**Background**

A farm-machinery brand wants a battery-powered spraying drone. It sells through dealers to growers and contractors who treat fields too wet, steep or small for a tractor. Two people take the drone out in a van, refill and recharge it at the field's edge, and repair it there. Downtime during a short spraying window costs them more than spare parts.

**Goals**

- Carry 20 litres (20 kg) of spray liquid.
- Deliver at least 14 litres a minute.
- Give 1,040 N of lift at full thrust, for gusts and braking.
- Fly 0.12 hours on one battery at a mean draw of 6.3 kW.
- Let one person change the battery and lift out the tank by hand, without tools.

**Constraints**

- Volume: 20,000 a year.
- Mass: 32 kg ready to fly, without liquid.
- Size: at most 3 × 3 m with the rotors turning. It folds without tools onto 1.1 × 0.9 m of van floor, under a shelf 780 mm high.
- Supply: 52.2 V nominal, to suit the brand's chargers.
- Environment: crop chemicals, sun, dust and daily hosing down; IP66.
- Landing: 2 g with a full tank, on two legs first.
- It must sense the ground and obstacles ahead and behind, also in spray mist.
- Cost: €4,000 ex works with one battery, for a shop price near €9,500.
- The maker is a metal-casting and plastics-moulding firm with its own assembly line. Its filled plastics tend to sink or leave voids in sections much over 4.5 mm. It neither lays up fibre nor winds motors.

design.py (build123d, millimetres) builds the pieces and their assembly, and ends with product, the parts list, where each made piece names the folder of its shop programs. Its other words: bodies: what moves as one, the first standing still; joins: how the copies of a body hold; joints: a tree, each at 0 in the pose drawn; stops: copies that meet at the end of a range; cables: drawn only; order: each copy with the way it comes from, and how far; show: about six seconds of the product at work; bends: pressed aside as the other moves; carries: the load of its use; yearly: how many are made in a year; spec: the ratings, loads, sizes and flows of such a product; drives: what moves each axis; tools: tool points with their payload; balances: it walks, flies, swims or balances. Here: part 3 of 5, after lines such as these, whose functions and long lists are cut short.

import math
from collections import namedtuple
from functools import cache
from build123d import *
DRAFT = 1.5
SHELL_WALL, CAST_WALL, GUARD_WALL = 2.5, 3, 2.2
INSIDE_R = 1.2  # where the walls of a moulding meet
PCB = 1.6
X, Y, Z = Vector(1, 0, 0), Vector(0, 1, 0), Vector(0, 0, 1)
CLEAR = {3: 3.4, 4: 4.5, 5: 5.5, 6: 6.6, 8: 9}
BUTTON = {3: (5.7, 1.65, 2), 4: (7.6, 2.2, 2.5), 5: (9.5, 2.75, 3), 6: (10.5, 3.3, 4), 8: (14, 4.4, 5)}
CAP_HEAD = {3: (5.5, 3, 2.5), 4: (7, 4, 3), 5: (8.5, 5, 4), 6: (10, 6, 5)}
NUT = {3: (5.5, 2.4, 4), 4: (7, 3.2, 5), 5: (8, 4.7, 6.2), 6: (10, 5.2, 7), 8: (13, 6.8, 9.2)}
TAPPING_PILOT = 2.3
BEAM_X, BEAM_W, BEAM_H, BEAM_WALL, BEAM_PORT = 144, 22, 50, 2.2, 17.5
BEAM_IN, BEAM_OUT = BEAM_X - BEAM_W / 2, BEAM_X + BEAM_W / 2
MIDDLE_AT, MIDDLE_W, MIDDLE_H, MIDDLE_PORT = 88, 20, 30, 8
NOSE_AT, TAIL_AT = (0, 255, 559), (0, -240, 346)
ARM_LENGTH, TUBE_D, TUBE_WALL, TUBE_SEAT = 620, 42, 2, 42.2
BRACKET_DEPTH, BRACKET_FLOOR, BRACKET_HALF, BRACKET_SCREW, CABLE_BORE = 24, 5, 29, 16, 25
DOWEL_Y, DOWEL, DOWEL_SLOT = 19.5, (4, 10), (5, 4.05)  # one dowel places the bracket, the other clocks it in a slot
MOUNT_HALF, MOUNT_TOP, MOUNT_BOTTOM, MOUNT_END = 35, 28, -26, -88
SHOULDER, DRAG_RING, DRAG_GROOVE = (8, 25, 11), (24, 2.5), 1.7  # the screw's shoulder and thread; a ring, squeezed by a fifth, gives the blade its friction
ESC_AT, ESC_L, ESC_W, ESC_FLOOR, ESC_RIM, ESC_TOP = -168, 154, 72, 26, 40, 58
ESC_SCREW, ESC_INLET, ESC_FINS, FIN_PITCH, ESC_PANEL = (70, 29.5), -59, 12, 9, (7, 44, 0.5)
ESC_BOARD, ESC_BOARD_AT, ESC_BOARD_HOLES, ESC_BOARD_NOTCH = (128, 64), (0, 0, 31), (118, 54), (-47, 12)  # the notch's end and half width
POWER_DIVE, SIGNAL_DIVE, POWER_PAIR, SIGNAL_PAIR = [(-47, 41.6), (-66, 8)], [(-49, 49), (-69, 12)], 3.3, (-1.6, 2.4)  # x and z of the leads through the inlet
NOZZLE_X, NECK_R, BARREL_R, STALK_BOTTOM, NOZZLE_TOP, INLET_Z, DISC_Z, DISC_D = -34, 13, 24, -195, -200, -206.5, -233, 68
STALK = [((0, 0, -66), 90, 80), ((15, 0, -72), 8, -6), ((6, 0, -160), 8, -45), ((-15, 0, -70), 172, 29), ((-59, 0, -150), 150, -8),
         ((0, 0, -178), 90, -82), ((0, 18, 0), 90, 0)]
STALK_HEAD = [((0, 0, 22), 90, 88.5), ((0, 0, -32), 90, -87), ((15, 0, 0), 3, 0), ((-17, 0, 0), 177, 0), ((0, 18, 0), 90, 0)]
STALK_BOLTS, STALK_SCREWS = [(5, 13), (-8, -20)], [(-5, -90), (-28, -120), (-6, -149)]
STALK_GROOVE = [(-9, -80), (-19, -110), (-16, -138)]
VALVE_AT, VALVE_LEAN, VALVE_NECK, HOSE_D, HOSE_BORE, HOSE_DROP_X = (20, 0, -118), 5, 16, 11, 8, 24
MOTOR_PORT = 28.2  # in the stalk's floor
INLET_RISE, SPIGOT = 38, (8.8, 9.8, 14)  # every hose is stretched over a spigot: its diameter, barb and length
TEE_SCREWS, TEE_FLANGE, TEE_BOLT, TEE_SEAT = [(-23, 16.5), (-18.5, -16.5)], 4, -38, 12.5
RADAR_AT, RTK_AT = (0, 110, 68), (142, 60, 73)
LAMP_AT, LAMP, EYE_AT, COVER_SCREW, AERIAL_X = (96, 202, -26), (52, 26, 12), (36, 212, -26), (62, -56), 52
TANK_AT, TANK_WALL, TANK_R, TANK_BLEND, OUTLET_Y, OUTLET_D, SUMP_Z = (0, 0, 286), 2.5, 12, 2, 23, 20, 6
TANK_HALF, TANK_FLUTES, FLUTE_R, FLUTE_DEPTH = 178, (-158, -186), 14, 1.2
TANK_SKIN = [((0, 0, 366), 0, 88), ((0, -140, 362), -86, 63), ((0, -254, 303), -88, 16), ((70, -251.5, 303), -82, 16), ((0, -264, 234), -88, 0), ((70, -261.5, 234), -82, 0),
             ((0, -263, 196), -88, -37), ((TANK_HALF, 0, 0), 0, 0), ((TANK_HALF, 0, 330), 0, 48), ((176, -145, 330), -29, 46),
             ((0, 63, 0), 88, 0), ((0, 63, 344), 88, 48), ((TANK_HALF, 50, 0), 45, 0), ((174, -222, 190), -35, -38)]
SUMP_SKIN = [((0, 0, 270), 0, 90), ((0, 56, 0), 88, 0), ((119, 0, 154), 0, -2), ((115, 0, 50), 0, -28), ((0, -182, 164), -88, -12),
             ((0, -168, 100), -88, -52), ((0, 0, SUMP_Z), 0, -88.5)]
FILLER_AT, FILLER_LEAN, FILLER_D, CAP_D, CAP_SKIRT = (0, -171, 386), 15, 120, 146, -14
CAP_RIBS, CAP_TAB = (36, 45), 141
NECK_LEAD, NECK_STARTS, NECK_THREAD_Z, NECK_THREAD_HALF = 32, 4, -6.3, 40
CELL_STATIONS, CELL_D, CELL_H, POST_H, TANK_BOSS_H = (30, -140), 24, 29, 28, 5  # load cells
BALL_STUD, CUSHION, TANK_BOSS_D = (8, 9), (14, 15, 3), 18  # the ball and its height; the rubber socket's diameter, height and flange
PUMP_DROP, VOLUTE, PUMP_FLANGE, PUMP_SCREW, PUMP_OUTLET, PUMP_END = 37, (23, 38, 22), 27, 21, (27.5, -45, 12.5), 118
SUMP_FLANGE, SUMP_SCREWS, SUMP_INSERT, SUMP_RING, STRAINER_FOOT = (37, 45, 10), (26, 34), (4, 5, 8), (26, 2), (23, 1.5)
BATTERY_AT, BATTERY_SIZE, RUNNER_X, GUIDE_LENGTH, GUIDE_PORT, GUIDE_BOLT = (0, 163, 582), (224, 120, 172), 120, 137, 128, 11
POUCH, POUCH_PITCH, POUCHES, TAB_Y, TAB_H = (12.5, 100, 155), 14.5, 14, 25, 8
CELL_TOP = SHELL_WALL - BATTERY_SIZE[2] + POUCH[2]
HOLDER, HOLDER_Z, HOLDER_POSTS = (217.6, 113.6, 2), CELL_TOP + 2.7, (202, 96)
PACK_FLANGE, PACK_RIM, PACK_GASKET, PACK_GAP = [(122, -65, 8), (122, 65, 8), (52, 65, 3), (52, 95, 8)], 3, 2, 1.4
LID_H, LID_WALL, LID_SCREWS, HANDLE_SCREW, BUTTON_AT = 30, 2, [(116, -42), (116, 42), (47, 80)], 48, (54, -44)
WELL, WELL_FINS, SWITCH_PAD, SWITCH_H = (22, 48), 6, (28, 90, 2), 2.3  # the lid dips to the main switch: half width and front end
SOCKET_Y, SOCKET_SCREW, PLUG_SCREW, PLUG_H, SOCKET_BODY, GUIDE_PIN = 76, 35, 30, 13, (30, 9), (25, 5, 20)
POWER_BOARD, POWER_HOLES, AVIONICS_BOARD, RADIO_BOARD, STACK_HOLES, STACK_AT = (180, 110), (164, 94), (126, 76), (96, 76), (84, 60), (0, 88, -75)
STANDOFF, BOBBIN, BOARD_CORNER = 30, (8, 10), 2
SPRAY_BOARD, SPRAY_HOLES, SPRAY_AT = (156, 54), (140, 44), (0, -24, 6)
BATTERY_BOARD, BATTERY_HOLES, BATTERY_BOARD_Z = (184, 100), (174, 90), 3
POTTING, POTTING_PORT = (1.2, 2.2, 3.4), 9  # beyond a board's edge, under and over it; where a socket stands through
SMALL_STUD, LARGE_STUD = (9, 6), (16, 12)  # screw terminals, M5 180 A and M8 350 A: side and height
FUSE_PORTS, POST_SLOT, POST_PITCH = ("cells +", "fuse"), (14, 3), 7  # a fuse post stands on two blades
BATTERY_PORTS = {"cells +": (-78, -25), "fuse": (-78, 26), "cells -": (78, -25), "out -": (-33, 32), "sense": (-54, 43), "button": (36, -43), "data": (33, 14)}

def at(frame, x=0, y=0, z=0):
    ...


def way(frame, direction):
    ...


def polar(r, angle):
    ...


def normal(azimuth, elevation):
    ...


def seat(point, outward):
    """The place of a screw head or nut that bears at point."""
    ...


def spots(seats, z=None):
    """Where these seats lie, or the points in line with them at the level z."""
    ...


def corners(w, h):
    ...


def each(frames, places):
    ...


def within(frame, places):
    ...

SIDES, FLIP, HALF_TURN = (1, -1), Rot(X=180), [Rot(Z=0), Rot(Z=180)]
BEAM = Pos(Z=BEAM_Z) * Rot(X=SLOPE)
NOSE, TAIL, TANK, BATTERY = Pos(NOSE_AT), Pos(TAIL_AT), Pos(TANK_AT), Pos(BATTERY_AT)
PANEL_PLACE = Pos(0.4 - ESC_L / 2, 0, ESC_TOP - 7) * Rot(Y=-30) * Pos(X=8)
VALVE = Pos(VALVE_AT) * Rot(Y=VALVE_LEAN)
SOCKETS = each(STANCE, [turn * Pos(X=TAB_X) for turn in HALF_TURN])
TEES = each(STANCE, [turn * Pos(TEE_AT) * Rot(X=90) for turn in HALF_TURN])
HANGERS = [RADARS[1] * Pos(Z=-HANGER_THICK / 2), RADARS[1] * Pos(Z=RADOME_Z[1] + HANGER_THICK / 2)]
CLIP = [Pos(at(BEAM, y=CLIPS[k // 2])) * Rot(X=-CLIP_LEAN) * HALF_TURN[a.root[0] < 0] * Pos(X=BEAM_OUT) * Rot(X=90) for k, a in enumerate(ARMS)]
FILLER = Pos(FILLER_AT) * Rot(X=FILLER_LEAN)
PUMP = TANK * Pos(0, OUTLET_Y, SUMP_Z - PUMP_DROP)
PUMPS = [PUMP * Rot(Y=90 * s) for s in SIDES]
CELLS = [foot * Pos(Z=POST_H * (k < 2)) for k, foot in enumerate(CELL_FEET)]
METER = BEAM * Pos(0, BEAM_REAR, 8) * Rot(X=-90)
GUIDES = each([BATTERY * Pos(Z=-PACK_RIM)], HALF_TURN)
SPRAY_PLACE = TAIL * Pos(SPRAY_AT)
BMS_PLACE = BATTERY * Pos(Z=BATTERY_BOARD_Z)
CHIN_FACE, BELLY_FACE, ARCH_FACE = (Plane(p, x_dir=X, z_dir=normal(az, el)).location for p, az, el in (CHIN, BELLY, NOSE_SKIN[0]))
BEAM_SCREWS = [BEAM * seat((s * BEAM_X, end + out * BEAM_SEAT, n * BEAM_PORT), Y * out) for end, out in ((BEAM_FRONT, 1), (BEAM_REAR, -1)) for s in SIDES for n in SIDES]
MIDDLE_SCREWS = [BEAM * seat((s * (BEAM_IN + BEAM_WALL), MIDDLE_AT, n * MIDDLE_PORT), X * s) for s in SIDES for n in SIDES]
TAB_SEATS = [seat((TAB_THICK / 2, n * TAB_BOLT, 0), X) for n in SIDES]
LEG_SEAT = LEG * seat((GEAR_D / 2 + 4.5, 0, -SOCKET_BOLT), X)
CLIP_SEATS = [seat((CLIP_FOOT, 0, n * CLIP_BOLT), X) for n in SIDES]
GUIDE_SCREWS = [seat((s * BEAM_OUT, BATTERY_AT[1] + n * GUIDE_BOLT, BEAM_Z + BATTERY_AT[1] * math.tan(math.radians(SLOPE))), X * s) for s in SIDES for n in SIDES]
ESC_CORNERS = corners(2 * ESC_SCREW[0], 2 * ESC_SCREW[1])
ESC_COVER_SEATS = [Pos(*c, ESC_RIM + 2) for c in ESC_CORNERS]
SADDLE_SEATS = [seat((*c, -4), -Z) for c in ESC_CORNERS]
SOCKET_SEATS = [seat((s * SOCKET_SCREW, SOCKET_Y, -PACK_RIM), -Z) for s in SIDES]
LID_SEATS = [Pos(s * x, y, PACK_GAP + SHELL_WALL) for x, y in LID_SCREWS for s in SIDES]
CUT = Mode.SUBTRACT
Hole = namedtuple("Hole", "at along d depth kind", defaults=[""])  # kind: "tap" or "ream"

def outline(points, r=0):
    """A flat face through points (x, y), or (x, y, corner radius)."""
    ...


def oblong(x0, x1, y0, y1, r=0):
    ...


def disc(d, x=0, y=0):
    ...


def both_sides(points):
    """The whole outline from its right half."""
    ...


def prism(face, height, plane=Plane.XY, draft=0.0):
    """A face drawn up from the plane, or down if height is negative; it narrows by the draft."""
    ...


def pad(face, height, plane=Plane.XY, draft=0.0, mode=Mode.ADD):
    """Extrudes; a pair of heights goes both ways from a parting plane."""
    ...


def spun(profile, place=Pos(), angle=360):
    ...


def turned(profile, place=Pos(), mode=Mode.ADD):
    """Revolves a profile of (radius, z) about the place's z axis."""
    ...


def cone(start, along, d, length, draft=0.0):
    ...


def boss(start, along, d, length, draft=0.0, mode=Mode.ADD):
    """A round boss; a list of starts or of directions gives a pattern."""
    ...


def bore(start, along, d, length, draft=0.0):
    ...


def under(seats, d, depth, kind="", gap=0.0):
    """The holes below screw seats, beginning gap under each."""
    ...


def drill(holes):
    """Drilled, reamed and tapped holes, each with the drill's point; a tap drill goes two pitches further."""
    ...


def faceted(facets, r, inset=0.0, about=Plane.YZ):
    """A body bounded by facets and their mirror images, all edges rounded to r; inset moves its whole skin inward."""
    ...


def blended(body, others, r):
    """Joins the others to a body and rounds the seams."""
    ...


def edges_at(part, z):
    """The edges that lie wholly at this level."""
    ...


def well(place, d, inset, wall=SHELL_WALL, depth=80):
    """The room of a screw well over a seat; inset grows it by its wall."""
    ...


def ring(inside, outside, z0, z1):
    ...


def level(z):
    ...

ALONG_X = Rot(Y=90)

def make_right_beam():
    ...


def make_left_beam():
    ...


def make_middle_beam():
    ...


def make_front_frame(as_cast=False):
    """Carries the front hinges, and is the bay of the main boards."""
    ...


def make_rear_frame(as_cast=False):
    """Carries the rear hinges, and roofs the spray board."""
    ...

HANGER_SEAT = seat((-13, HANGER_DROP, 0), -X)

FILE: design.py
def make_inlet_seal():
    """A bung on the arm's harness, where the leads leave the tube: it keeps water out, and holds them."""
    with BuildPart() as part:
        turned([(0, 4), (11.6, 4), (11.6, 2.5), (10.7, 0), (10.9, -4), (9.8, -4.8), (0, -4.8)], Pos(ESC_INLET, 0, ESC_FLOOR))
        for (a, b), y, d in ((POWER_DIVE, POWER_PAIR, 6), (POWER_DIVE, -POWER_PAIR, 6), (SIGNAL_DIVE, SIGNAL_PAIR[0], 4), (SIGNAL_DIVE, SIGNAL_PAIR[1], 2)):
            bore((a[0], y, a[1]), Vector(b[0] - a[0], 0, b[1] - a[1]), d, 50)
    return part.part


@cache
def controller_skin(inset=0.0):
    x, y = ESC_L / 2 - 0.4, ESC_W / 2 - 0.4
    facets = [((x, 0, ESC_RIM), 0, DRAFT), ((x, 0, ESC_TOP - 7), 0, 60), ((0, 0, ESC_TOP), 0, 90), ((0, 0, 10), 0, -90)]
    for s in SIDES:
        facets += [((0, s * y, ESC_RIM), s * 90, 3), ((0, s * y, ESC_TOP - 6), s * 90, 50)]
    reliefs = [prism(oblong(-9 - inset, 9 + inset, -9 - inset, 9 + inset, 4 + inset), -24 - inset, Pos(cx + math.copysign(4.8, cx), cy + math.copysign(4.8, cy), ESC_RIM + 26), 1) for cx, cy in ESC_CORNERS]
    if not inset:
        wide, long, deep = ESC_PANEL
        reliefs.append(prism(oblong(-wide / 2, wide / 2, -long / 2, long / 2, 2), -deep, PANEL_PLACE, 35))
    return faceted(facets, 6, inset).cut(*reliefs).split(level(ESC_RIM))


def make_controller_cover():
    with BuildPart() as part:
        add(controller_skin())
        add(controller_skin(2), mode=CUT)
        boss([at(PANEL_PLACE, 0, k * ESC_PANEL[1] / 3.5, -ESC_PANEL[2]) for k in (-1, 0, 1)], way(PANEL_PLACE, Z), 4.4, 1, 35)
        bore(spots(ESC_COVER_SEATS), -Z, CLEAR[3], 3)
    return part.part


def make_controller_saddle():
    r, x = TUBE_D / 2, ESC_L / 2 - 1
    with BuildPart() as part:
        turned([(0, -x), (r + 3, -x), (r + 3, 11 - x), (r + 2, 12 - x), (r + 2, x - 12), (r + 3, x - 11), (r + 3, x), (0, x)], ALONG_X)
        split(bisect_by=level(-0.3), keep=Keep.BOTTOM)
        with GridLocations(2 * ESC_SCREW[0], 0, 2, 1):
            pad(oblong(-5, 5, -34.5, 34.5, 4), -3.7, level(-0.3), DRAFT)
        bore((-x, 0, 0), X, TUBE_D, 2 * x)
        bore(spots(SADDLE_SEATS), Z, CLEAR[3], 4)
    return part.part


THERMAL_PAD, THERMAL_PAD_X = (76, 44, 3), 24  # the board squeezes it by a sixth


def slab(*size):
    """A piece of sheet, under the plane z = 0."""
    with BuildPart() as part:
        Box(*size, align=(Align.CENTER, Align.CENTER, Align.MAX))
    return part.part


def bare_board(size, *hole_patterns):
    with BuildPart() as part:
        with BuildSketch():
            Rectangle(*size)
            for pattern in hole_patterns:
                with GridLocations(*pattern, 2, 2):
                    Circle(1.6, mode=CUT)
        extrude(amount=PCB)
    return part.part


def make_controller_board():
    end, half = ESC_BOARD_NOTCH
    with BuildPart() as part:
        add(bare_board(ESC_BOARD, ESC_BOARD_HOLES))
        pad(oblong(-ESC_L, end, -half, half, BOARD_CORNER), PCB, mode=CUT)
    return part.part


def make_power_board():
    return bare_board(POWER_BOARD, POWER_HOLES, STACK_HOLES)


def make_avionics_board():
    return bare_board(AVIONICS_BOARD, STACK_HOLES)


def make_radio_board():
    return bare_board(RADIO_BOARD, STACK_HOLES)


def make_spray_board():
    return bare_board(SPRAY_BOARD, SPRAY_HOLES)


def make_battery_board():
    with BuildPart() as part:
        add(bare_board(BATTERY_BOARD, BATTERY_HOLES))
        with BuildSketch(), Locations([BATTERY_PORTS[port] for port in FUSE_PORTS]), GridLocations(0, POST_PITCH, 1, 2):
            SlotOverall(*POST_SLOT)
        extrude(amount=PCB, mode=CUT)
    return part.part


def potting(size, ports, single, *hole_patterns):
    """Cast round a board in an open form; the sealed sockets, the terminals and the screws' seats stay free."""
    # The small parts that it covers are not cut out of it
    rim, below, above = POTTING
    with BuildPart() as part:
        with BuildSketch(level(-below)):
            RectangleRounded(size[0] + 2 * rim, size[1] + 2 * rim, rim)
        extrude(amount=below + PCB + above)
        with BuildSketch():
            Rectangle(*size)
        extrude(amount=PCB, mode=CUT)
        with BuildSketch(level(PCB)):
            with Locations([(s * x, y) for name, (x, y) in ports.items() for s in SIDES if s > 0 or name not in single]):
                Rectangle(POTTING_PORT, POTTING_PORT)
        extrude(amount=above, mode=CUT)
        bore([(*c, -below) for pattern in hole_patterns for c in corners(*pattern)], Z, 8.6, below + PCB + above)
    return part.part


# ---------------------------------------------------------------- atomizer

@cache
def stalk_skin(inset, wells):
    i, r = inset, NECK_R
    neck = ring(0, 2 * (r - i), -78, -26) if i else [(0, -26), (r, -26), (r, -53), (r + 1.2, -55), (r, -57), (r, -59), (r + 1.2, -61), (r, -63), (r, -78), (0, -78)]
    foot = [(0, STALK_BOTTOM + i - 0.5), (BARREL_R - i, STALK_BOTTOM + i - 0.5, 2 * INSIDE_R)] if i else [(0, NOZZLE_TOP), (BARREL_R, NOZZLE_TOP)]
    barrel = [*foot, (BARREL_R - 0.5 - i, -152 - i / 2), (12 - i, -138 - i), (0, -138 - i)]
    floor = Plane((0, 0, STALK_BOTTOM + i - (0.25 if i else 0.8)), z_dir=normal(-90, 89.3))  # it squeezes the seal
    body = faceted(STALK, 7, i, Plane.XZ).fuse(faceted(STALK_HEAD, 4, i, Plane.XZ), spun(neck, Rot(Z=-90)), spun(barrel, Pos(X=NOZZLE_X) * Rot(Z=-90)).split(floor))
    if not inset:
        with BuildSketch(mode=Mode.PRIVATE) as groove:
            SlotArc(Edge.make_three_point_arc(*STALK_GROOVE), 2)
        body = body.cut(prism(groove.face(), 0.6, Plane.XZ.offset(-STALK[-1][0][1])))
    if wells:
        body = body.cut(*[well(seat((x, GUARD_WALL, z), Y), 6.4, i, GUARD_WALL) for x, z in STALK_SCREWS])
    return body.split(Plane.XZ, Keep.BOTTOM)


def stalk_half(wells):
    with BuildPart() as part:
        add(stalk_skin(0, wells))
        add(stalk_skin(GUARD_WALL, wells), mode=CUT)
        pad(outline([(-25, 8), (-8, 7), (20, -2), (20, -33), (9, -33), (2, -18), (-10, -11), (-25, -11)]), -13, Plane.XZ, DRAFT, CUT)  # the hose's way
        for x, z in STALK_BOLTS:
            boss((x, 17, z), -Y, 9.4, 17, 1)
            boss((x, 17, z), Y, 9.4, MOUNT_HALF - 20.55 - (z + 5 - MOUNT_BOTTOM) * math.tan(math.radians(1.3)), 1)
            bore((x, 18, z), [Y, -Y], CLEAR[4] - 0.2, 20, -0.75)
        for x, z in STALK_SCREWS:
            if wells:
                bore((x, 0, z), Y, 3.2, 3)
            else:
                boss((x, 0, z), Y, 6, 16.5, -1)
                bore((x, 0, z), Y, TAPPING_PILOT, 13)
        bore((NOZZLE_X, 0, STALK_BOTTOM - 1), Z, MOTOR_PORT, GUARD_WALL + 1.5)
        pad(oblong(-18, 0, -VALVE_NECK / 2 - 0.25, VALVE_NECK / 2 + 0.25), VALVE_NECK / 2 + 0.1, VALVE * Rot(X=-90), 1, CUT)
    return part.part


def make_stalk_left():
    return stalk_half(True)


def make_stalk_right():
    with BuildPart() as part:
        mirror(stalk_half(False), Plane.XZ)
    return part.part


def barbed(root=0):
    """The outside of a hose spigot, from its root to its tip."""
    d, barb, length = SPIGOT
    return [(d / 2, root), (d / 2, root + length - 3), (barb / 2, root + length - 3), (barb / 2, root + length - 2.5), (HOSE_BORE / 2 - 0.2, root + length)]


def make_spray_valve():
    half = [(9, 18, 2), *barbed(18), (2.5, 18 + SPIGOT[2])]
    with BuildPart() as part:
        turned(half + [(r, -z, *rest) for r, z, *rest in reversed(half)])
        pad(oblong(-VALVE_NECK / 2, VALVE_NECK / 2, -VALVE_NECK / 2, VALVE_NECK / 2), -10, Plane.YZ.offset(-4.5))
        pad(oblong(-10.5, 10.5, -10.5, 10.5, 2), -20, Plane.YZ.offset(-14))  # the coil, shut in behind the stalk's wall
    return part.part


def make_feed_hose():
    top, down, end = at(VALVE, z=-18.5), way(VALVE, -Z), at(Pos(NOZZLE_X) * NOZZLE_PIPE, z=5)
    with BuildPart() as part:
        with BuildLine() as path:
            FilletPolyline(top, Axis(top, down).intersect(Axis(end, way(NOZZLE_PIPE, Z))), end, radius=3 * HOSE_D)
        with BuildSketch(Plane(top, z_dir=down)):
            Circle(HOSE_D / 2)
            Circle(HOSE_BORE / 2, mode=CUT)
        sweep(path=path.wire())
    return part.part


def make_hose_clip():
    with BuildPart() as part:
        turned(ring(HOSE_D, HOSE_D + 1.4, 0, 4))
        with PolarLocations(0, 2, 65, 100):
            pad(oblong(HOSE_D / 2 + 0.3, HOSE_D / 2 + 4.5, -0.35, 0.35), 4)
    return part.part


def make_atomizer_motor():
    lip = STALK_BOTTOM + GUARD_WALL
    with BuildPart() as part:
        turned([(2.55, NOZZLE_TOP), (14, NOZZLE_TOP), (14, lip), (17.5, lip), (17.5, -158, 2), (0, -158), (0, -170), (2.55, -170)])
        bore([(0, s * 9.5, NOZZLE_TOP) for s in SIDES], Z, 3, 7)
    return part.part


def flatted(d, flat):
    """A shaft's section with one flat."""
    return disc(d).split(Plane.YZ.offset(flat), Keep.BOTTOM)


def make_atomizer_shaft():
    with BuildPart() as part:
        boss((0, 0, -170), -Z, 5, 50)
        pad(flatted(5, 2), DISC_Z + 2 + 220, level(-220))
        bore((0, 0, DISC_Z + 2), Z, 3, 7)
    return part.part


NOZZLE_SEAL, NOZZLE_R = (40, 50), 25.5
SPOUT_X, SPOUT_END, PIPE_STEM = 11.5, -223, (7, 5)
NOZZLE_PIPE, PIPE_INSIDE = Pos(NOZZLE_R, 0, INLET_Z) * Rot(Y=90 - INLET_RISE), (NOZZLE_R - SPOUT_X) / math.cos(math.radians(INLET_RISE))


def make_nozzle_seal():
    with BuildPart() as part:
        turned(ring(*NOZZLE_SEAL, 0, STALK_BOTTOM - NOZZLE_TOP))
    return part.part


NOZZLE_ROOM = [(0, NOZZLE_TOP - 2.5), (22.6, NOZZLE_TOP - 2.5, INSIDE_R), (23, -218), (0, -218)]


def nozzle_housing_holes():
    return under([NOZZLE_PIPE], PIPE_STEM[0], PIPE_INSIDE + 3.5, gap=-4)


def make_nozzle_pipe():
    """Spin-welded into the housing's wall and spout."""
    (d, way_through), end = PIPE_STEM, 1 - PIPE_INSIDE
    with BuildPart() as part:
        turned([(way_through / 2, end), (d / 2, end), (d / 2, 4), (SPIGOT[0] / 2, 4), *barbed()[1:], (way_through / 2, SPIGOT[2])], NOZZLE_PIPE)
    return part.part


def make_nozzle_housing(as_cast=False):
    """Its spout pours into the eye of the disc's cover."""
    with BuildPart() as part:
        turned([(0, NOZZLE_TOP), (NOZZLE_R - 0.3, NOZZLE_TOP), (NOZZLE_R, -218), (0, -218)], Rot(Z=180))
        turned(NOZZLE_ROOM, Rot(Z=180), CUT)
        boss((SPOUT_X, 0, NOZZLE_TOP - 2), -Z, 10, NOZZLE_TOP - 2 - SPOUT_END, 0.6)
        boss((0, 0, NOZZLE_TOP - 2), -Z, 10, 2.5, 2)  # labyrinth collar
        fillet([e for wire in part.faces().filter_by(Plane.XY).sort_by(Axis.Z)[-2].inner_wires() for e in wire.edges()], INSIDE_R / 2)
        bore((0, 0, NOZZLE_TOP), -Z, 5.8, 6)
        bore((SPOUT_X, 0, SPOUT_END), Z, 6.2, NOZZLE_TOP - 2.5 - SPOUT_END, 0.6)
        bore([(0, s * 9.5, NOZZLE_TOP) for s in SIDES], -Z, CLEAR[3], 3)
        if not as_cast:
            drill(nozzle_housing_holes())
    return part.part


DISC_RIBS, DISC_GAP = 24, 1.5


def make_spray_disc():
    with BuildPart() as part:
        turned([(0, 0), (DISC_D / 2, 0), (DISC_D / 2, 2), (5.3, 2, 1.5), (4.8, 13), (0, 13)])
        with PolarLocations(0, DISC_RIBS):
            pad(oblong(16, DISC_D / 2 - 0.5, -0.6, 0.6), DISC_GAP, level(2))
            pad(oblong(24, DISC_D / 2 - 2.9, -0.6, 0.6), DISC_GAP + 0.9, level(2))  # centres the cover
        pad(flatted(5.22, 2.11), -11, level(13), 0.55, CUT)
        bore((0, 0, 0), Z, 3.2, 2)
    return part.part


def make_disc_cover():
    r = DISC_D / 2
    with BuildPart() as part:
        turned([(r, 0), (r, 1), (26.5, 10), (17, 10), (17, 8.2), (25.6, 8.2, INSIDE_R), (r - 2.6, 1, INSIDE_R), (r - 2.8, 0)])
    return part.part

# ---------------------------------------------------------------- tank and pumps

def tank_skin(inset=0.0):
    beam = TANK.inverse() * BEAM
    floor, down = BEAM_H / 2 + CELL_H + TANK_BOSS_H, way(beam, normal(0, DRAFT - 90))
    body = faceted([*TANK_SKIN, (at(beam, BEAM_X, 0, floor), down)], TANK_R, inset)
    step = faceted([(at(beam, BEAM_X, 0, floor + POST_H), -down), ((126, 0, 0), 180, 0), (at(beam, BEAM_X, 8, floor + POST_H), way(beam, normal(-93, 20))),
                    ((250, 0, 0), 0, 0), ((0, 150, 0), 90, 0), ((0, 0, 150), 0, -90)], 6, -inset, None)
    r = FILLER_D / 2 - inset
    neck = spun([(0, inset), (r, inset), (r, -24, 10), (r + 22, -70), (0, -70)], FILLER * Rot(Z=45))
    steps = [step, step.mirror(Plane.YZ)]
    stepped = body.cut(*steps)
    flutes = [cone((s * (TANK_HALF + FLUTE_R - FLUTE_DEPTH), y, 0), Z, 2 * (FLUTE_R + inset), 400) for s in SIDES for y in TANK_FLUTES]
    bodies = [stepped.fillet(5 - inset, new_edges(body, *steps, combined=stepped)).cut(*flutes), faceted(SUMP_SKIN, TANK_R, inset), neck]
    whole = bodies[0].fuse(*bodies[1:])
    return whole.fillet(TANK_BLEND + inset, new_edges(*bodies, combined=whole))


def tank_holes():
    return [Hole(Vector(0, OUTLET_Y, SUMP_Z - 1), Z, OUTLET_D + 0.5, 6), *under(within(TANK, each(CELLS, [Pos(Z=CELL_H + 1) * FLIP])), TANK_BOSS_D, 9)]


def thread_turn(section, start, end):
    """A piece of the neck's helix; the section is measured from the neck and from the thread's middle."""
    angles = [start + (end - start) * k / 8 for k in range(9)]
    return Solid.make_loft([Wire.make_polygon([(*polar(FILLER_D / 2 + r, a), NECK_THREAD_Z + NECK_LEAD * a / 360 + z) for r, z in section]) for a in angles])


def neck_threads():
    rib = thread_turn([(-0.5, -1.7), (2.2, -0.6), (2.2, 0.6), (-0.5, 1.7)], -NECK_THREAD_HALF - 3, NECK_THREAD_HALF + 3)
    for s in SIDES:  # the ends run out, so that the mould's halves draw
        rib = rib.split(Plane((*polar(FILLER_D / 2, s * NECK_THREAD_HALF), 0), z_dir=normal(s * (NECK_THREAD_HALF + 25), 0)), Keep.BOTTOM)
    return [FILLER * Rot(Z=360 / NECK_STARTS * k) * rib for k in range(NECK_STARTS)]


def make_tank():
    with BuildPart() as part:
        add(tank_skin())
        add(neck_threads())
        add(tank_skin(TANK_WALL), mode=CUT)
        drill(tank_holes())
    return part.part


def make_tank_boss():
    (d, high, flange), r = CUSHION, TANK_BOSS_D / 2
    with BuildPart() as part:
        turned([(d / 2, flange), (11.5, flange), (11.5, TANK_BOSS_H - 0.31), (r, TANK_BOSS_H - 0.25), (r, high + 2), (0, high + 2), (0, high), (d / 2, high)])
    return part.part


def make_tank_cushion():
    """It snaps over a load cell's ball, so that the tank lifts out by hand, and takes up the tank's tolerance and swelling."""
    (d, high, flange), (ball, z) = CUSHION, BALL_STUD
    with BuildPart() as part:
        turned([(6, 0), (11, 0), (11, flange), (d / 2, flange), (d / 2, high), (ball / 2 - 0.7, high), (ball / 2 - 0.7, 4)])
        with Locations((0, 0, z)):
            Sphere(ball / 2, mode=CUT)
    return part.part


def make_load_cell():
    r, top = CELL_D / 2, CELL_H + BALL_STUD[1]
    with BuildPart() as part:
        turned([(2.5, 0), (r - 1, 0), (r - 1, 5), (r - 3, 6), (r - 3, CELL_H - 6), (r, CELL_H - 5), (r, CELL_H), (2.8, CELL_H), (2.8, top), (0, top), (0, 14), (2.5, 14)])
        with Locations((0, 0, top)):
            Sphere(BALL_STUD[0] / 2)
    return part.part


POST = (6, 16)


def make_tank_post():
    with BuildPart() as part:
        turned(ring(*POST, 0, POST_H))
    return part.part


STRAINER_RIM, CAP_GASKET, CAP_UNDER, NECK_TRIM = 0.3, (108, FILLER_D + 0.6, 3), 2.6, 0.06  # the neck squeezes the gasket by 15%, outside the strainer's rim


def make_filler_cap():
    r, R, z = FILLER_D / 2, CAP_D / 2, CAP_UNDER
    with BuildPart() as part:
        turned([(3, z), (r, z), (r, 0), (r + 2, 0), (r + 2, z), (R - 4.5, z), (R - 4.5, z - 2), (R - 2.9, z - 2), (R - 2.4, z - 1), (R - 2.4, z), (R - 0.5, z), (R - 0.5, z + 1.5), (R - 1.5, z + 2.5),
                (16, z + 2.5), (15.5, z + 7), (13.8, z + 7), (13.5, z + 2.5), (3, z + 2.5)])
        wing = prism(oblong(18, 66, -1.4, 1.4), 18, level(z + 2), 1) & prism(outline([(20, 0), (64, 0), (61, 20, 5), (34, 20, 10), (22, 9)]), 10, Plane.XZ.offset(-5))
        with PolarLocations(0, 4, -27):
            add(wing)
            boss([(x, 0, z + 2) for x in CAP_RIBS], Z, 4.4, 16, 1.5)
        pad(oblong(R - 8, R - 2, -1, 1), 12, Rot(Z=CAP_TAB) * Pos(Z=z + 2), 1)
        bore([(*polar(6.5, 90 * k), z) for k in range(4)], Z, 3, 2.5)  # air comes in past the vent
    return part.part


def make_cap_grip():
    """The cap's screw ring. Its lugs run under the neck's threads."""
    r, R, z = FILLER_D / 2 + 2.6, CAP_D / 2, CAP_SKIRT
    lug = thread_turn([(0.2, -8), (3.6, -8), (3.6, -0.07), (0.3, -1.42)], -35, -15).split(level(z))
    with BuildPart() as part:
        turned([(r, z), (R, z), (R - 0.3, CAP_UNDER), (R - 2.3, CAP_UNDER), (R - 2.6, z + 2.5), (r + 2.6, z + 2.5), (r + 2.4, z + 8), (r + 0.2, z + 8)])
        with PolarLocations(0, NECK_STARTS):
            add(lug)
    return part.part


def washer(inside, outside, thick):
    with BuildPart() as part:
        turned(ring(inside, outside, 0, thick))
    return part.part


def make_sump_insert():
    with BuildPart() as part:
        turned(ring(*SUMP_INSERT[:2], -SUMP_INSERT[2], 0))
    return part.part


def make_cap_gasket():
    return washer(*CAP_GASKET)


def make_cap_vent():
    """The umbrella lies under the cap: suction lifts it, liquid shuts it."""
    with BuildPart() as part:
        turned([(0, -3), (9, -1), (10, 0), (3, 0), (3, 2.5), (4, 2.5), (2, 6), (0, 6)])
    return part.part


def make_neck_strainer():
    # Its mesh, which passes liquid and air, is drawn as a closed wall
    with BuildPart() as part:
        t = STRAINER_RIM
        turned([(58.5, 0), (58.5, t), (50, t), (42, -69), (0, -69), (0, -70), (43, -70), (51, 0)])  # it passes a neck as thick as the parison
    return part.part


def make_sump_flange(with_inserts=False):
    """Hot-plate welded under the sump. The pump casing is screwed to its four moulded-in inserts from below."""
    (w, l, h), (inside, cord), (foot, thick), r = SUMP_FLANGE, SUMP_RING, STRAINER_FOOT, OUTLET_D / 2
    fall = w / 2 * math.tan(math.radians(DRAFT))
    with BuildPart() as part:
        pad(oblong(-w / 2, w / 2, -l / 2, l / 2, 5.5), 2.5 + fall, level(h - 2.5))
        pad(outline([(0, h), (w / 2, h + fall), (w / 2, h + 2), (-w / 2, h + 2), (-w / 2, h + fall)]), (l, -l), Plane.XZ, mode=CUT)
        boss((0, 0, 0), Z, 33, h - 2.5, -DRAFT)
        boss(corners(*SUMP_SCREWS), Z, 10, h - 2.5, -DRAFT)
        if not with_inserts:
            bore(corners(*SUMP_SCREWS), Z, *SUMP_INSERT[1:])
        turned([(0, 0), (foot / 2 + 0.15, 0), (foot / 2 + 0.1, thick), (r + 0.4, thick), (r + 0.2, h + 1), (0, h + 1)], mode=CUT)
        turned(ring(inside - 0.8, inside + 2 * cord + 0.6, 0, 0.75 * cord), mode=CUT)
    return part.part


def make_sump_strainer():
    """It goes in from below; the pump casing shuts its foot in."""
    r, (foot, thick) = OUTLET_D / 2, STRAINER_FOOT
    with BuildPart() as part:
        turned([(8, 0), (foot / 2, 0), (foot / 2, thick), (r, thick), (r - 0.5, 42), (r - 1.5, 44), (0, 44), (0, 42), (7.5, 42)])
        with PolarLocations(0, 10):
            pad(oblong(6, 17, -1, 1), 28, level(SUMP_FLANGE[2] + TANK_WALL), mode=CUT)
    return part.part


def volute_room():
    (x0, x1, r) = VOLUTE
    return [(0, 0), (8.5, 0), (9, x0), (r - 0.3, x0, INSIDE_R), (r, x1 - 1.55), (r + 2.6, x1 - 1.55), (r + 2.6, x1), (0, x1)]


CUP_END, CUP_BOSS, SPINDLE_D, SPINDLE_FLAT, SPINDLE_COLLAR, IMPELLER_R, SHROUD_Z = 64, 57, 4, 1.3, 27, 19, 32
INLET_TOP = PUMP_DROP - SUMP_FLANGE[2]
SUMP_SEATS = [seat((*c, INLET_TOP - 4), -Z) for c in corners(*SUMP_SCREWS)]
INLET_ROOM = [(0, 0), (7.6, 0), (8.1, INLET_TOP), (0, INLET_TOP)]


def outlet_bores():
    x, y, z = PUMP_OUTLET
    return [Pos(s * x, y, z) * Rot(X=-90) * cone((0, 0, 0), Z, 6.2, -y - 4, 0.5) for s in SIDES]


def make_pump_casing():
    """Two opposed volutes on one inlet under the sump."""
    (x0, x1, r), (ox, oy, oz), f, (w, l, _) = VOLUTE, PUMP_OUTLET, PUMP_FLANGE, SUMP_FLANGE
    with BuildPart() as part:
        turned([(0, 0), (11, 0), (14.2, 10), (14.2, INLET_TOP), (0, INLET_TOP)])
        pad(oblong(-w / 2, w / 2, INLET_TOP - 4.18, INLET_TOP + 1), (l / 2, -l / 2), Plane.XZ, 0.75)
        split(bisect_by=level(INLET_TOP), keep=Keep.BOTTOM)
        bore(spots(SUMP_SEATS, INLET_TOP), -Z, CLEAR[4], 4.2)
        for s in SIDES:
            turned([(0, 0), (11.8, 0), (11.8, x0 - 3.5, INSIDE_R), (r + 3, x0 - 2.5), (r + 3, x1 - 4.9), (r + 4.4, x1 - 3.5), (r + 4.4, x1), (0, x1)], Rot(Y=90 * s))
            wedge = prism(outline([(s * x1, -30), (s * x1, 30), (s * (x1 - 3.6), 30), (s * (x1 - 4.1), 0), (s * (x1 - 3.6), -30)]), 60, level(-30))
            add(wedge & prism(outline(both_sides([(0, -f), (f, 0.5 - f, 6), (f, f - 0.5, 6), (0, f)])), s * 50, Plane.YZ))
            turned([(0, 0), (5.5, 0), (5.1, -oy - SPIGOT[2]), *barbed(-oy - SPIGOT[2]), (0, -oy)], seat((s * ox, 0, oz), -Y))
        add(outlet_bores(), mode=CUT)
        for s in SIDES:
            turned(volute_room(), Rot(Y=90 * s), CUT)
            bore([(s * x1, *c) for c in corners(2 * PUMP_SCREW, 2 * PUMP_SCREW)], X * -s, CLEAR[3], 4.2)
        turned(INLET_ROOM, mode=CUT)
        boss((0, 0, 0), [X, -X], 8, SPINDLE_COLLAR - 0.3, 0.75)  # bears the spindles' noses and their thrust
        pad(oblong(-1.4, 1.4, -10, -2.5), (x0 - 4, 4 - x0), Plane.YZ, 0.75)
        for s in SIDES:
            bore((s * (SPINDLE_COLLAR - 0.3), 0, 0), X * -s, SPINDLE_D + 0.2, SPINDLE_COLLAR - 1.5, 0.6)
    return part.part


def make_pump_cup():
    """The closed wall between the two magnet rings."""
    _, x1, r = VOLUTE
    with BuildPart() as part:
        pad(oblong(-PUMP_FLANGE, PUMP_FLANGE, -PUMP_FLANGE, PUMP_FLANGE, 6), 3, level(x1))
        turned([(r - 4, x1 + 1), (r - 4, x1), (r - 2.2, x1, INSIDE_R), (r - 2.1, x1 - 3), (r - 0.5, x1 - 3), (r - 0.1, x1 - 2), (r - 0.1, x1 + 1)])
        turned([(0, x1), (17, x1), (17, x1 + 3), (14.5, x1 + 3, INSIDE_R), (14.1, CUP_END, 2), (0, CUP_END)])
        turned([(0, x1), (12.8, x1), (12.4, CUP_END - 2, INSIDE_R), (4.4, CUP_END - 2, INSIDE_R), (4.2, CUP_BOSS), (0, CUP_BOSS)], mode=CUT)
        pad(flatted(SPINDLE_D + 0.16, SPINDLE_FLAT + 0.08), CUP_END - 2 - CUP_BOSS, level(CUP_BOSS), 0.6, CUT)
        bore([(*c, x1) for c in corners(2 * PUMP_SCREW, 2 * PUMP_SCREW)], Z, CLEAR[3], 3)
    return part.part


def make_pump_spindle():
    """Shut in between casing and cup; a flat keeps it from turning."""
    r, z = SPINDLE_D / 2, SPINDLE_COLLAR
    with BuildPart() as part:
        turned([(0, z - 5), (r - 0.5, z - 5), (r, z - 4.5), (r, z), (3.5, z), (3.5, z + 2), (r, z + 2), (r, CUP_BOSS), (0, CUP_BOSS)])
        pad(flatted(SPINDLE_D, SPINDLE_FLAT), CUP_END - 2.2 - CUP_BOSS, level(CUP_BOSS))
    return part.part


BUSH_AT, IMPELLER_BUSH = SPINDLE_COLLAR + 2.2, (6, 9, 1.5, 27)  # its seat, its flange's diameter and thickness, its length


def impeller_holes():
    return [Hole(Vector(0, 0, BUSH_AT), Z, IMPELLER_BUSH[0], 30, "ream")]


def make_impeller_bush():
    """It runs on the spindle and against its collar, wetted by the spray liquid."""
    (d, flange, thick, length), r = IMPELLER_BUSH, SPINDLE_D / 2 + 0.03
    with BuildPart() as part:
        turned([(r, 0), (flange / 2, 0), (flange / 2, thick), (d / 2 + 0.03, thick), (d / 2 + 0.03, length - 0.6), (d / 2 - 0.3, length), (r, length)])
    return part.part


def make_impeller(as_cast=False, staked=True):
    """A flat drives it; the hub's end is hot-staked over the magnet."""
    nose = BUSH_AT + IMPELLER_BUSH[2]
    with BuildPart() as part:
        turned([(0, nose), (4.7, nose), (5, SHROUD_Z), (IMPELLER_R, SHROUD_Z), (IMPELLER_R, SHROUD_Z + 2), (5.8, SHROUD_Z + 2), (5.6, 42), (0, 42)])
        pad(flatted(10, 4.2), 14.8 if staked else 15.4, level(42), 0.55)
        if staked:
            boss((0, 0, 56), Z, 12, 0.8)
        with PolarLocations(0, 6):
            pad(oblong(7, IMPELLER_R - 0.2, -0.9, 0.9), -8, level(SHROUD_Z), 1)
        bore((0, 0, 58), -Z, IMPELLER_BUSH[0] - 0.4, 26, 0.75)
        if not as_cast:
            drill(impeller_holes())
    return part.part


def make_impeller_magnet():
    with BuildPart() as part:
        boss((0, 0, 42), Z, 23, 14)
        pad(flatted(10, 4.2), 14, level(42), mode=CUT)
    return part.part


def make_pump_rotor():
    """The motor's shaft with the outer magnet ring."""
    with BuildPart() as part:
        turned([(15.2, 43), (20, 43), (20, 69), (6, 69), (6, 74), (2.5, 74), (2.5, 105), (0, 105), (0, 66), (15.2, 66)])
    return part.part


def make_pump_motor():
    back = PUMP_END - GUARD_WALL
    with BuildPart() as part:
        turned([(2.55, 75), (18, 75), (18, back), (6, back), (6, PUMP_END + 2), (0, PUMP_END + 2), (0, 105), (2.55, 105)])
        bore([(0, s * 12.5, back) for s in SIDES], -Z, 3, 7)
    return part.part


def octagon(flats, r):
    return outline([polar(flats / 2 / math.cos(math.pi / 8), 22.5 + 45 * k) for k in range(8)], r)


def make_pump_housing():
    z = VOLUTE[1] + 3
    with BuildPart() as part:
        pad(oblong(-PUMP_FLANGE, PUMP_FLANGE, -PUMP_FLANGE, PUMP_FLANGE, 6), 3, level(z))
        pad(octagon(51, 6), PUMP_END - z, level(z), DRAFT)
        fillet(part.faces().filter_by(Plane.XY).sort_by(Axis.Z)[1].inner_wires()[0].edges(), INSIDE_R)
        pad(octagon(51 - 2 * GUARD_WALL, 4), PUMP_END - GUARD_WALL - z, level(z), DRAFT, CUT)
        fillet(edges_at(part, PUMP_END - GUARD_WALL), INSIDE_R)
        bore([(*c, z) for c in corners(2 * PUMP_SCREW, 2 * PUMP_SCREW)], Z, CLEAR[3], 3)
        for y, d in ((12.5, CLEAR[3]), (-12.5, CLEAR[3]), (0, 14)):
            bore((0, y, PUMP_END), -Z, d, 3)
    return part.part


METER_LEG, METER_INLET, METER_COUPLING = 20, 34, 40  # the legs keep the hoses' joints outside the rear bay


def make_flow_meter():
    """Its inlets are quick couplings, which part at the press of a thumb when the tank comes out."""
    with BuildPart() as part:
        pad(oblong(-42, 42, -38, 22, 6), 28, level(METER_LEG))
        boss([(s * 12, 14, 0) for s in SIDES] + [(0, -22, 0)], Z, 12, METER_LEG)
        bore([(s * 12, 14, 0) for s in SIDES], Z, 4, 8)
        with GridLocations(2 * PUMP_OUTLET[0], 0, 2, 1):
            turned([(0, 0), *barbed(), (0, SPIGOT[2])], seat((0, 0, METER_LEG), -Z))
            turned([(0, 0), (9.5, 0), (9.5, 36), (7, 36), (7, METER_COUPLING), *barbed(METER_COUPLING), (0, METER_COUPLING + SPIGOT[2])], seat((0, 0, METER_INLET), Y))
            pad(oblong(-5, 5, 27, 35, 2), -12, level(METER_INLET))
            bore((0, 0, 0), Z, 6, METER_INLET + 4)
            bore((0, 0, METER_INLET), Y, 5.8, 60)
    return part.part


# ---------------------------------------------------------------- battery

def battery_box(inset=0.0):
    w, d, h = BATTERY_SIZE
    return faceted([((w / 2, 0, 0), 0, -1), ((0, d / 2, 0), 90, -1), ((0, -d / 2, 0), -90, -1), ((0, 0, -h), 0, -90), ((0, 0, 30), 0, 90)], 5, inset)


@cache
def battery_skin(inset=0.0):
    runners = faceted([((RUNNER_X, 0, 0), 0, -0.6), ((0, 15, 0), 90, -0.6), ((0, -15, 0), -90, -0.6), ((RUNNER_X, 0, -135), 0, -30), ((0, 0, -160), 0, -90), ((0, 0, 25), 0, 90)], 3.5, inset)
    return blended(battery_box(inset), [runners], INSIDE_R).split(Plane.XY, Keep.BOTTOM)


def make_battery_case():
    """Its flange rests on the guides, and carries the socket."""
    x, y = SOCKET_BODY
    with BuildPart() as part:
        add(battery_box().split(Plane.XY, Keep.BOTTOM))
        pad(outline(both_sides(PACK_FLANGE)), -PACK_RIM)
        fillet(part.faces().filter_by(Plane.XY).sort_by(Axis.Z)[-2].inner_wires()[0].edges(), INSIDE_R)
        add(battery_skin())  # the runners meet the flange square, where the guides bear
        boss(spots(LID_SEATS, 0), -Z, 6.5, 12, 1)
        boss(spots(LID_SEATS, 0), Z, 5.5, PACK_GAP, 1)  # the lid stops here, with the gasket squeezed by 30%
        bore(spots(LID_SEATS, PACK_GAP), -Z, TAPPING_PILOT, 12)
        add(battery_skin(SHELL_WALL), mode=CUT)
        pad(oblong(-x - 0.1, x + 0.1, SOCKET_Y - y - 0.1, SOCKET_Y + y + 0.1, 3), -PACK_RIM, mode=CUT)
        bore(spots(SOCKET_SEATS), Z, CLEAR[4], PACK_RIM)
    return part.part


WELL_FLOOR = BATTERY_BOARD_Z + PCB + SWITCH_H + 0.8 * SWITCH_PAD[2] + LID_WALL


def lid_outline(inset):
    x, y, i = BATTERY_SIZE[0] / 2 - inset, BATTERY_SIZE[1] / 2 - inset, inset
    return outline(both_sides([(x, -y, 5 - i), (x, y, 5 - i), (43 - i, y, 2 + i), (43 - i, SOCKET_Y + 14.5 - i, 5 - i)]))


def lid_skin(inset=0.0):
    (half, end), i = WELL, inset
    dip = prism(oblong(-half - i, half + i, -90, end + i, 3 + i), 30, level(WELL_FLOOR - i), -2)
    return prism(lid_outline(i), LID_H - PACK_GAP - i, level(PACK_GAP), 2).cut(dip)


def make_battery_lid():
    """Its finned well cools the main switch, and drains to the rear."""
    with BuildPart() as part:
        add(lid_skin())
        pad(outline(both_sides(PACK_FLANGE)), SHELL_WALL, level(PACK_GAP))
        with GridLocations(6.4, 0, WELL_FINS, 1):
            pad(oblong(-1.1, 1.1, -56, WELL[1] - 4), 16, level(WELL_FLOOR), DRAFT)
        add(lid_skin(LID_WALL), mode=CUT)
        bore(spots(LID_SEATS), -Z, CLEAR[3], 3)
        bore([(s * HANDLE_SCREW, 0, LID_H) for s in SIDES], -Z, CLEAR[4], 3)
        bore((*BUTTON_AT, LID_H), -Z, 8.2, 3)
    return part.part


def battery_gasket_face():
    with BuildSketch() as sketch:
        add(outline(both_sides(PACK_FLANGE)))
        add(lid_outline(LID_WALL), mode=CUT)
        with Locations(spots(LID_SEATS, 0)):
            Circle(2.8, mode=CUT)
    return sketch.face()


def make_battery_gasket():
    with BuildPart() as part:
        pad(battery_gasket_face(), PACK_GASKET)
    return part.part


def make_cell_holder():
    """It parts the tabs and carries the board. The lid bears on its four posts, and so holds the cells down."""
    (w, l, t), top = HOLDER, HOLDER_Z + HOLDER[2]
    with BuildPart() as part:
        with BuildSketch(level(HOLDER_Z)):
            RectangleRounded(w, l, 4)
            with GridLocations(POUCH_PITCH, 2 * TAB_Y, POUCHES, 2):
                SlotOverall(28, 4, rotation=90, mode=CUT)
        extrude(amount=t)
        boss([(*c, top) for c in corners(*BATTERY_HOLES)], Z, 6.8, BATTERY_BOARD_Z - top, 1)
        bore([(*c, BATTERY_BOARD_Z) for c in corners(*BATTERY_HOLES)], -Z, TAPPING_PILOT, 12.5)
        boss([(*c, top) for c in corners(*HOLDER_POSTS)], Z, 10, LID_H - LID_WALL - top, 1)
        bore([(*c, LID_H - LID_WALL) for c in corners(*HOLDER_POSTS)], -Z, 5.6, LID_H - LID_WALL - top, 0.6)
    return part.part


def make_main_fuse():
    """Bolted across two terminals of the battery board."""
    pitch = BATTERY_PORTS["fuse"][1] - BATTERY_PORTS["cells +"][1]
    with BuildPart() as part:
        pad(oblong(-8, 8, -8.5, pitch + 8.5, 3), 2)
        pad(oblong(-9.5, 9.5, 11, pitch - 11, 2), 10, level(-4))
        bore([(0, 0, 0), (0, pitch, 0)], Z, 8.6, 2)
    return part.part


def make_fuse_terminal():
    side, high = LARGE_STUD
    with BuildPart() as part:
        pad(oblong(-side / 2, side / 2, -side / 2, side / 2, 0.5), high)
        bore((0, 0, high), -Z, 8, high - 1)
        with BuildSketch(), GridLocations(0, POST_PITCH, 1, 2):
            SlotOverall(*(size - 0.3 for size in POST_SLOT))
        extrude(amount=-PCB - 1)
    return part.part


def make_pouch_cell():
    t, w, h = POUCH
    with BuildPart() as part:
        pad(oblong(-t / 2, t / 2, -w / 2, w / 2, 2), h)
        with GridLocations(0, 2 * TAB_Y, 1, 2):
            pad(oblong(-0.5, 0.5, -12, 12), TAB_H, level(h))
    return part.part


def make_battery_handle():
    with BuildPart() as part:
        pad(outline(both_sides([(0, 20), (43, 20, 6), (43, 0), (53, 0), (53, 28, 12), (0, 28)])[1:5] + [(-53, 28, 12), (-53, 0), (-43, 0), (-43, 20, 6)]), 14, Plane.XZ.offset(-7))
        bore([(s * HANDLE_SCREW, 0, 0) for s in SIDES], Z, 4, 9)
    return part.part


def make_battery_button():
    with BuildPart() as part:
        turned([(0, -12), (4, -12), (4, 0), (6, 0), (5.5, 2), (3.5, 2), (3.5, 3), (0, 3)])
    return part.part


SOCKET_FACE, BLADE_PITCH, PLUG_BLADES = NOSE_AT[2] + PLUG_H + 1 - BATTERY_AT[2], 6, 7  # the pack rests on its guides, not on the plug


def make_battery_plug():
    """On the aircraft. Its two pins find the socket first and draw the floating insert into line; the middle blade carries the signals; a boot fills the bulkhead's notch."""
    x, d, length = GUIDE_PIN
    with BuildPart() as part:
        pad(oblong(-38, 38, -12, 12, 3), PLUG_H)
        pad(outline([(-25.8, 0), (25.8, 0), (25.8, 17.5, 3), (-25.8, 17.5, 3)]), -14, Plane.XZ.offset(-11))
        with GridLocations(BLADE_PITCH, 0, PLUG_BLADES, 1):
            pad(outline(both_sides([(0.75, PLUG_H), (0.75, PLUG_H + 12.5), (0.25, PLUG_H + 14)])), 12, Plane.XZ.offset(-6))
        with GridLocations(2 * x, 0, 2, 1):
            turned([(0, 0), (d / 2, 0), (d / 2, length - 4), (0.7, length), (0, length)], Pos(Z=PLUG_H))
        bore([(s * PLUG_SCREW, 0, 0) for s in SIDES], Z, 4, 9)
    return part.part


def make_battery_socket():
    """On the pack. Its contacts lie deep in slots that no finger enters."""
    (w, l), (x, d, length), face = SOCKET_BODY, GUIDE_PIN, level(SOCKET_FACE)
    with BuildPart() as part:
        pad(oblong(-w, w, -l, l, 3), 27, face)
        pad(oblong(-39.5, 39.5, -11.5, 11.5, 3), 10)
        with GridLocations(BLADE_PITCH, 0, PLUG_BLADES, 1):
            pad(oblong(-0.85, 0.85, -6.3, 6.3), 14, face, mode=CUT)
            pad(oblong(-1.7, 1.7, -7.1, 7.1), 1, face, 45, CUT)
        with GridLocations(2 * x, 0, 2, 1):
            turned([(0, 0), (d / 2 + 1.2, 0), (d / 2 + 0.1, 1.5), (d / 2 + 0.1, length), (0, length)], face.location, CUT)
        bore([(s * SOCKET_SCREW, 0, 0) for s in SIDES], Z, 4, 9)
    return part.part


def guide_section():
    x = BEAM_IN
    half = [(x, 19, 1), (114, 19, 1), (114, 15.3, 1), (x - 6, 15.3, 1), (x - 6, 5, 1), (RUNNER_X + 0.3, 3.5, 2)]
    with BuildSketch() as section:
        add(outline(half + [(u, -v, r) for u, v, r in reversed(half)]))
        with Locations((GUIDE_PORT, 0)):
            Circle(3.3 / 2, mode=CUT)
    return section.face()


def battery_guide_holes():
    return [*under(within(GUIDES[0], GUIDE_SCREWS[:2]), 5, 8, "tap", BEAM_W), Hole(Vector(GUIDE_PORT, 0), -Z, 4, 10, "tap")]


def make_battery_guide():
    with BuildPart() as part:
        pad(guide_section(), -GUIDE_LENGTH)
        drill(battery_guide_holes())
    return part.part


CATCH_Z, CATCH_H = PACK_RIM + PACK_GAP + SHELL_WALL + 0.2, 11


def make_battery_catch():
    """A turn button over the lid's rim."""
    z = CATCH_Z
    with BuildPart() as part:
        pad(oblong(-14, 16, -5.3, 5.3, 4), CATCH_H - z, level(z), DRAFT)
        boss((0, 0, z), -Z, 10, z, DRAFT)
        pad(oblong(7, 15, -1.3, 1.3), 8, level(CATCH_H), DRAFT)
        bore((0, 0, z), [Z, -Z], 4.2, z, -0.6)
    return part.part


# ---------------------------------------------------------------- standard parts

def hexagon(flats):
    return outline([polar(flats / math.sqrt(3), 60 * k) for k in range(6)])


def screw(d, length, head, key):
    tip = min(0.12 * d, 0.6)
    with BuildPart() as part:
        turned([(0, -length), (d / 2 - tip, -length), (d / 2, tip - length), *head, (0, head[-1][1])])
        pad(hexagon(key), -0.4 * d, level(head[-1][1]), mode=CUT)
    return part.part


@cache
def button_screw(d, length):
    across, high, key = BUTTON[d]
    return screw(d, length, [(d / 2, 0), (across / 2, 0), (across / 2, 0.2 * high), (0.4 * across, 0.65 * high), (0.24 * across, high)], key)


@cache
def cap_screw(d, length):
    across, high, key = CAP_HEAD[d]
    return screw(d, length, [(d / 2, 0), (across / 2, 0), (across / 2, 0.9 * high), (0.45 * across, high)], key)


def make_blade_bolt():
    d, length, threaded = SHOULDER
    return screw(6, length + threaded, [(3, -length), (d / 2 - 0.02, -length), (d / 2 - 0.02, 0), (6.5, 0), (6.5, 5), (6, 5.5)], 4)


@cache
def o_ring(inside, cord):
    with BuildPart() as part:
        Torus((inside + cord) / 2, cord / 2)
    return part.part


def make_dowel():
    r, length = DOWEL[0] / 2, DOWEL[1]
    with BuildPart() as part:
        turned([(0, 0), (r - 0.2, 0), (r, 0.6), (r, length - 0.6), (r - 0.2, length), (0, length)])
    return part.part


@cache
def tapping_screw(length):
    return screw(2.9, length, [(1.45, 0), (2.75, 0), (2.75, 1.4), (1.8, 2.4)], 2)


@cache
def lock_nut(d):
    flats, hexagon_high, high = NUT[d]
    with BuildPart() as part:
        pad(hexagon(flats), hexagon_high)
        boss((0, 0, hexagon_high), Z, 0.94 * flats, high - hexagon_high, 15)
        bore((0, 0, 0), Z, d, high)
    return part.part


def spacer(section, length):
    with BuildPart() as part:
        pad(section, length)
        boss((0, 0, 0), -Z, 3, 6)
        bore((0, 0, length), -Z, 3, spacer_thread(length))
    return part.part


def spacer_thread(length):
    return min(8, 0.55 * length)


# ---------------------------------------------------------------- assembly

def copies(piece, frames, *places):
    return [place * piece for place in (each(frames, places) if places else frames)]


def behind(seats, grip):
    """The nuts of these bolts."""
    return each(seats, [Pos(Z=-grip) * FLIP])


if __name__ == "__main__":
    tab_bolts, leg_bolts, clip_bolts = each(SOCKETS, TAB_SEATS), each(SOCKETS, [LEG_SEAT]), each(CLIP, CLIP_SEATS)
    tee_screws, tee_bolts, hanger_bolts = each(TEES, [Pos(*c, TEE_FLANGE) for c in TEE_SCREWS]), each(TEES, [Pos(TEE_BOLT, 0, TEE_SEAT)]), each(HANGERS, [HANGER_SEAT])
    pump_bolts = each(PUMPS, [Pos(*c, VOLUTE[1] + 6) for c in corners(2 * PUMP_SCREW, 2 * PUMP_SCREW)])
    antennas = [NOSE * Pos(s * RTK_AT[0], *RTK_AT[1:]) for s in SIDES]
    lamps, eyes = ([NOSE * Pos(s * x, y, z) * Rot(X=-90) for s in SIDES] for x, y, z in (LAMP_AT, EYE_AT))
    aerials = [NOSE * BELLY_FACE * Pos(s * AERIAL_X) for s in SIDES]
    stack_holes, spray_holes = [Pos(*c, PCB) for c in corners(*STACK_HOLES)], [SPRAY_PLACE * Pos(*c, PCB) * FLIP for c in corners(*SPRAY_HOLES)]
    filler, cable_way = TANK * FILLER, Plane.YZ.offset(BRACKET_FLOOR - BRACKET_DEPTH).location
    cells, fuse_studs = BATTERY * Pos(Z=CELL_TOP - POUCH[2] / 2), [BMS_PLACE * Pos(*BATTERY_PORTS[port], PCB) for port in FUSE_PORTS]
    ox, oy, oz = PUMP_OUTLET
    hose_ends = [end for s in SIDES for end in (PUMP * seat((s * ox, oy + 4, oz), Y), METER * seat((s * ox, METER_COUPLING + 5, METER_INLET), Y), METER * Pos(s * ox, 0, METER_LEG - 9))]
    assembly = Compound(children=[
        NOSE * make_front_frame(),  # Front frame-1
        TAIL * make_rear_frame(),  # Rear frame-1
        BEAM * Pos(BEAM_X) * make_right_beam(),  # Right beam-1
        BEAM * Pos(-BEAM_X) * make_left_beam(),  # Left beam-1
        BEAM * Pos(Y=MIDDLE_AT) * make_middle_beam(),  # Middle beam-1
        *copies(cap_screw(6, 20), BEAM_SCREWS),  # Beam screw
        *copies(cap_screw(5, 16), MIDDLE_SCREWS),  # Middle screw
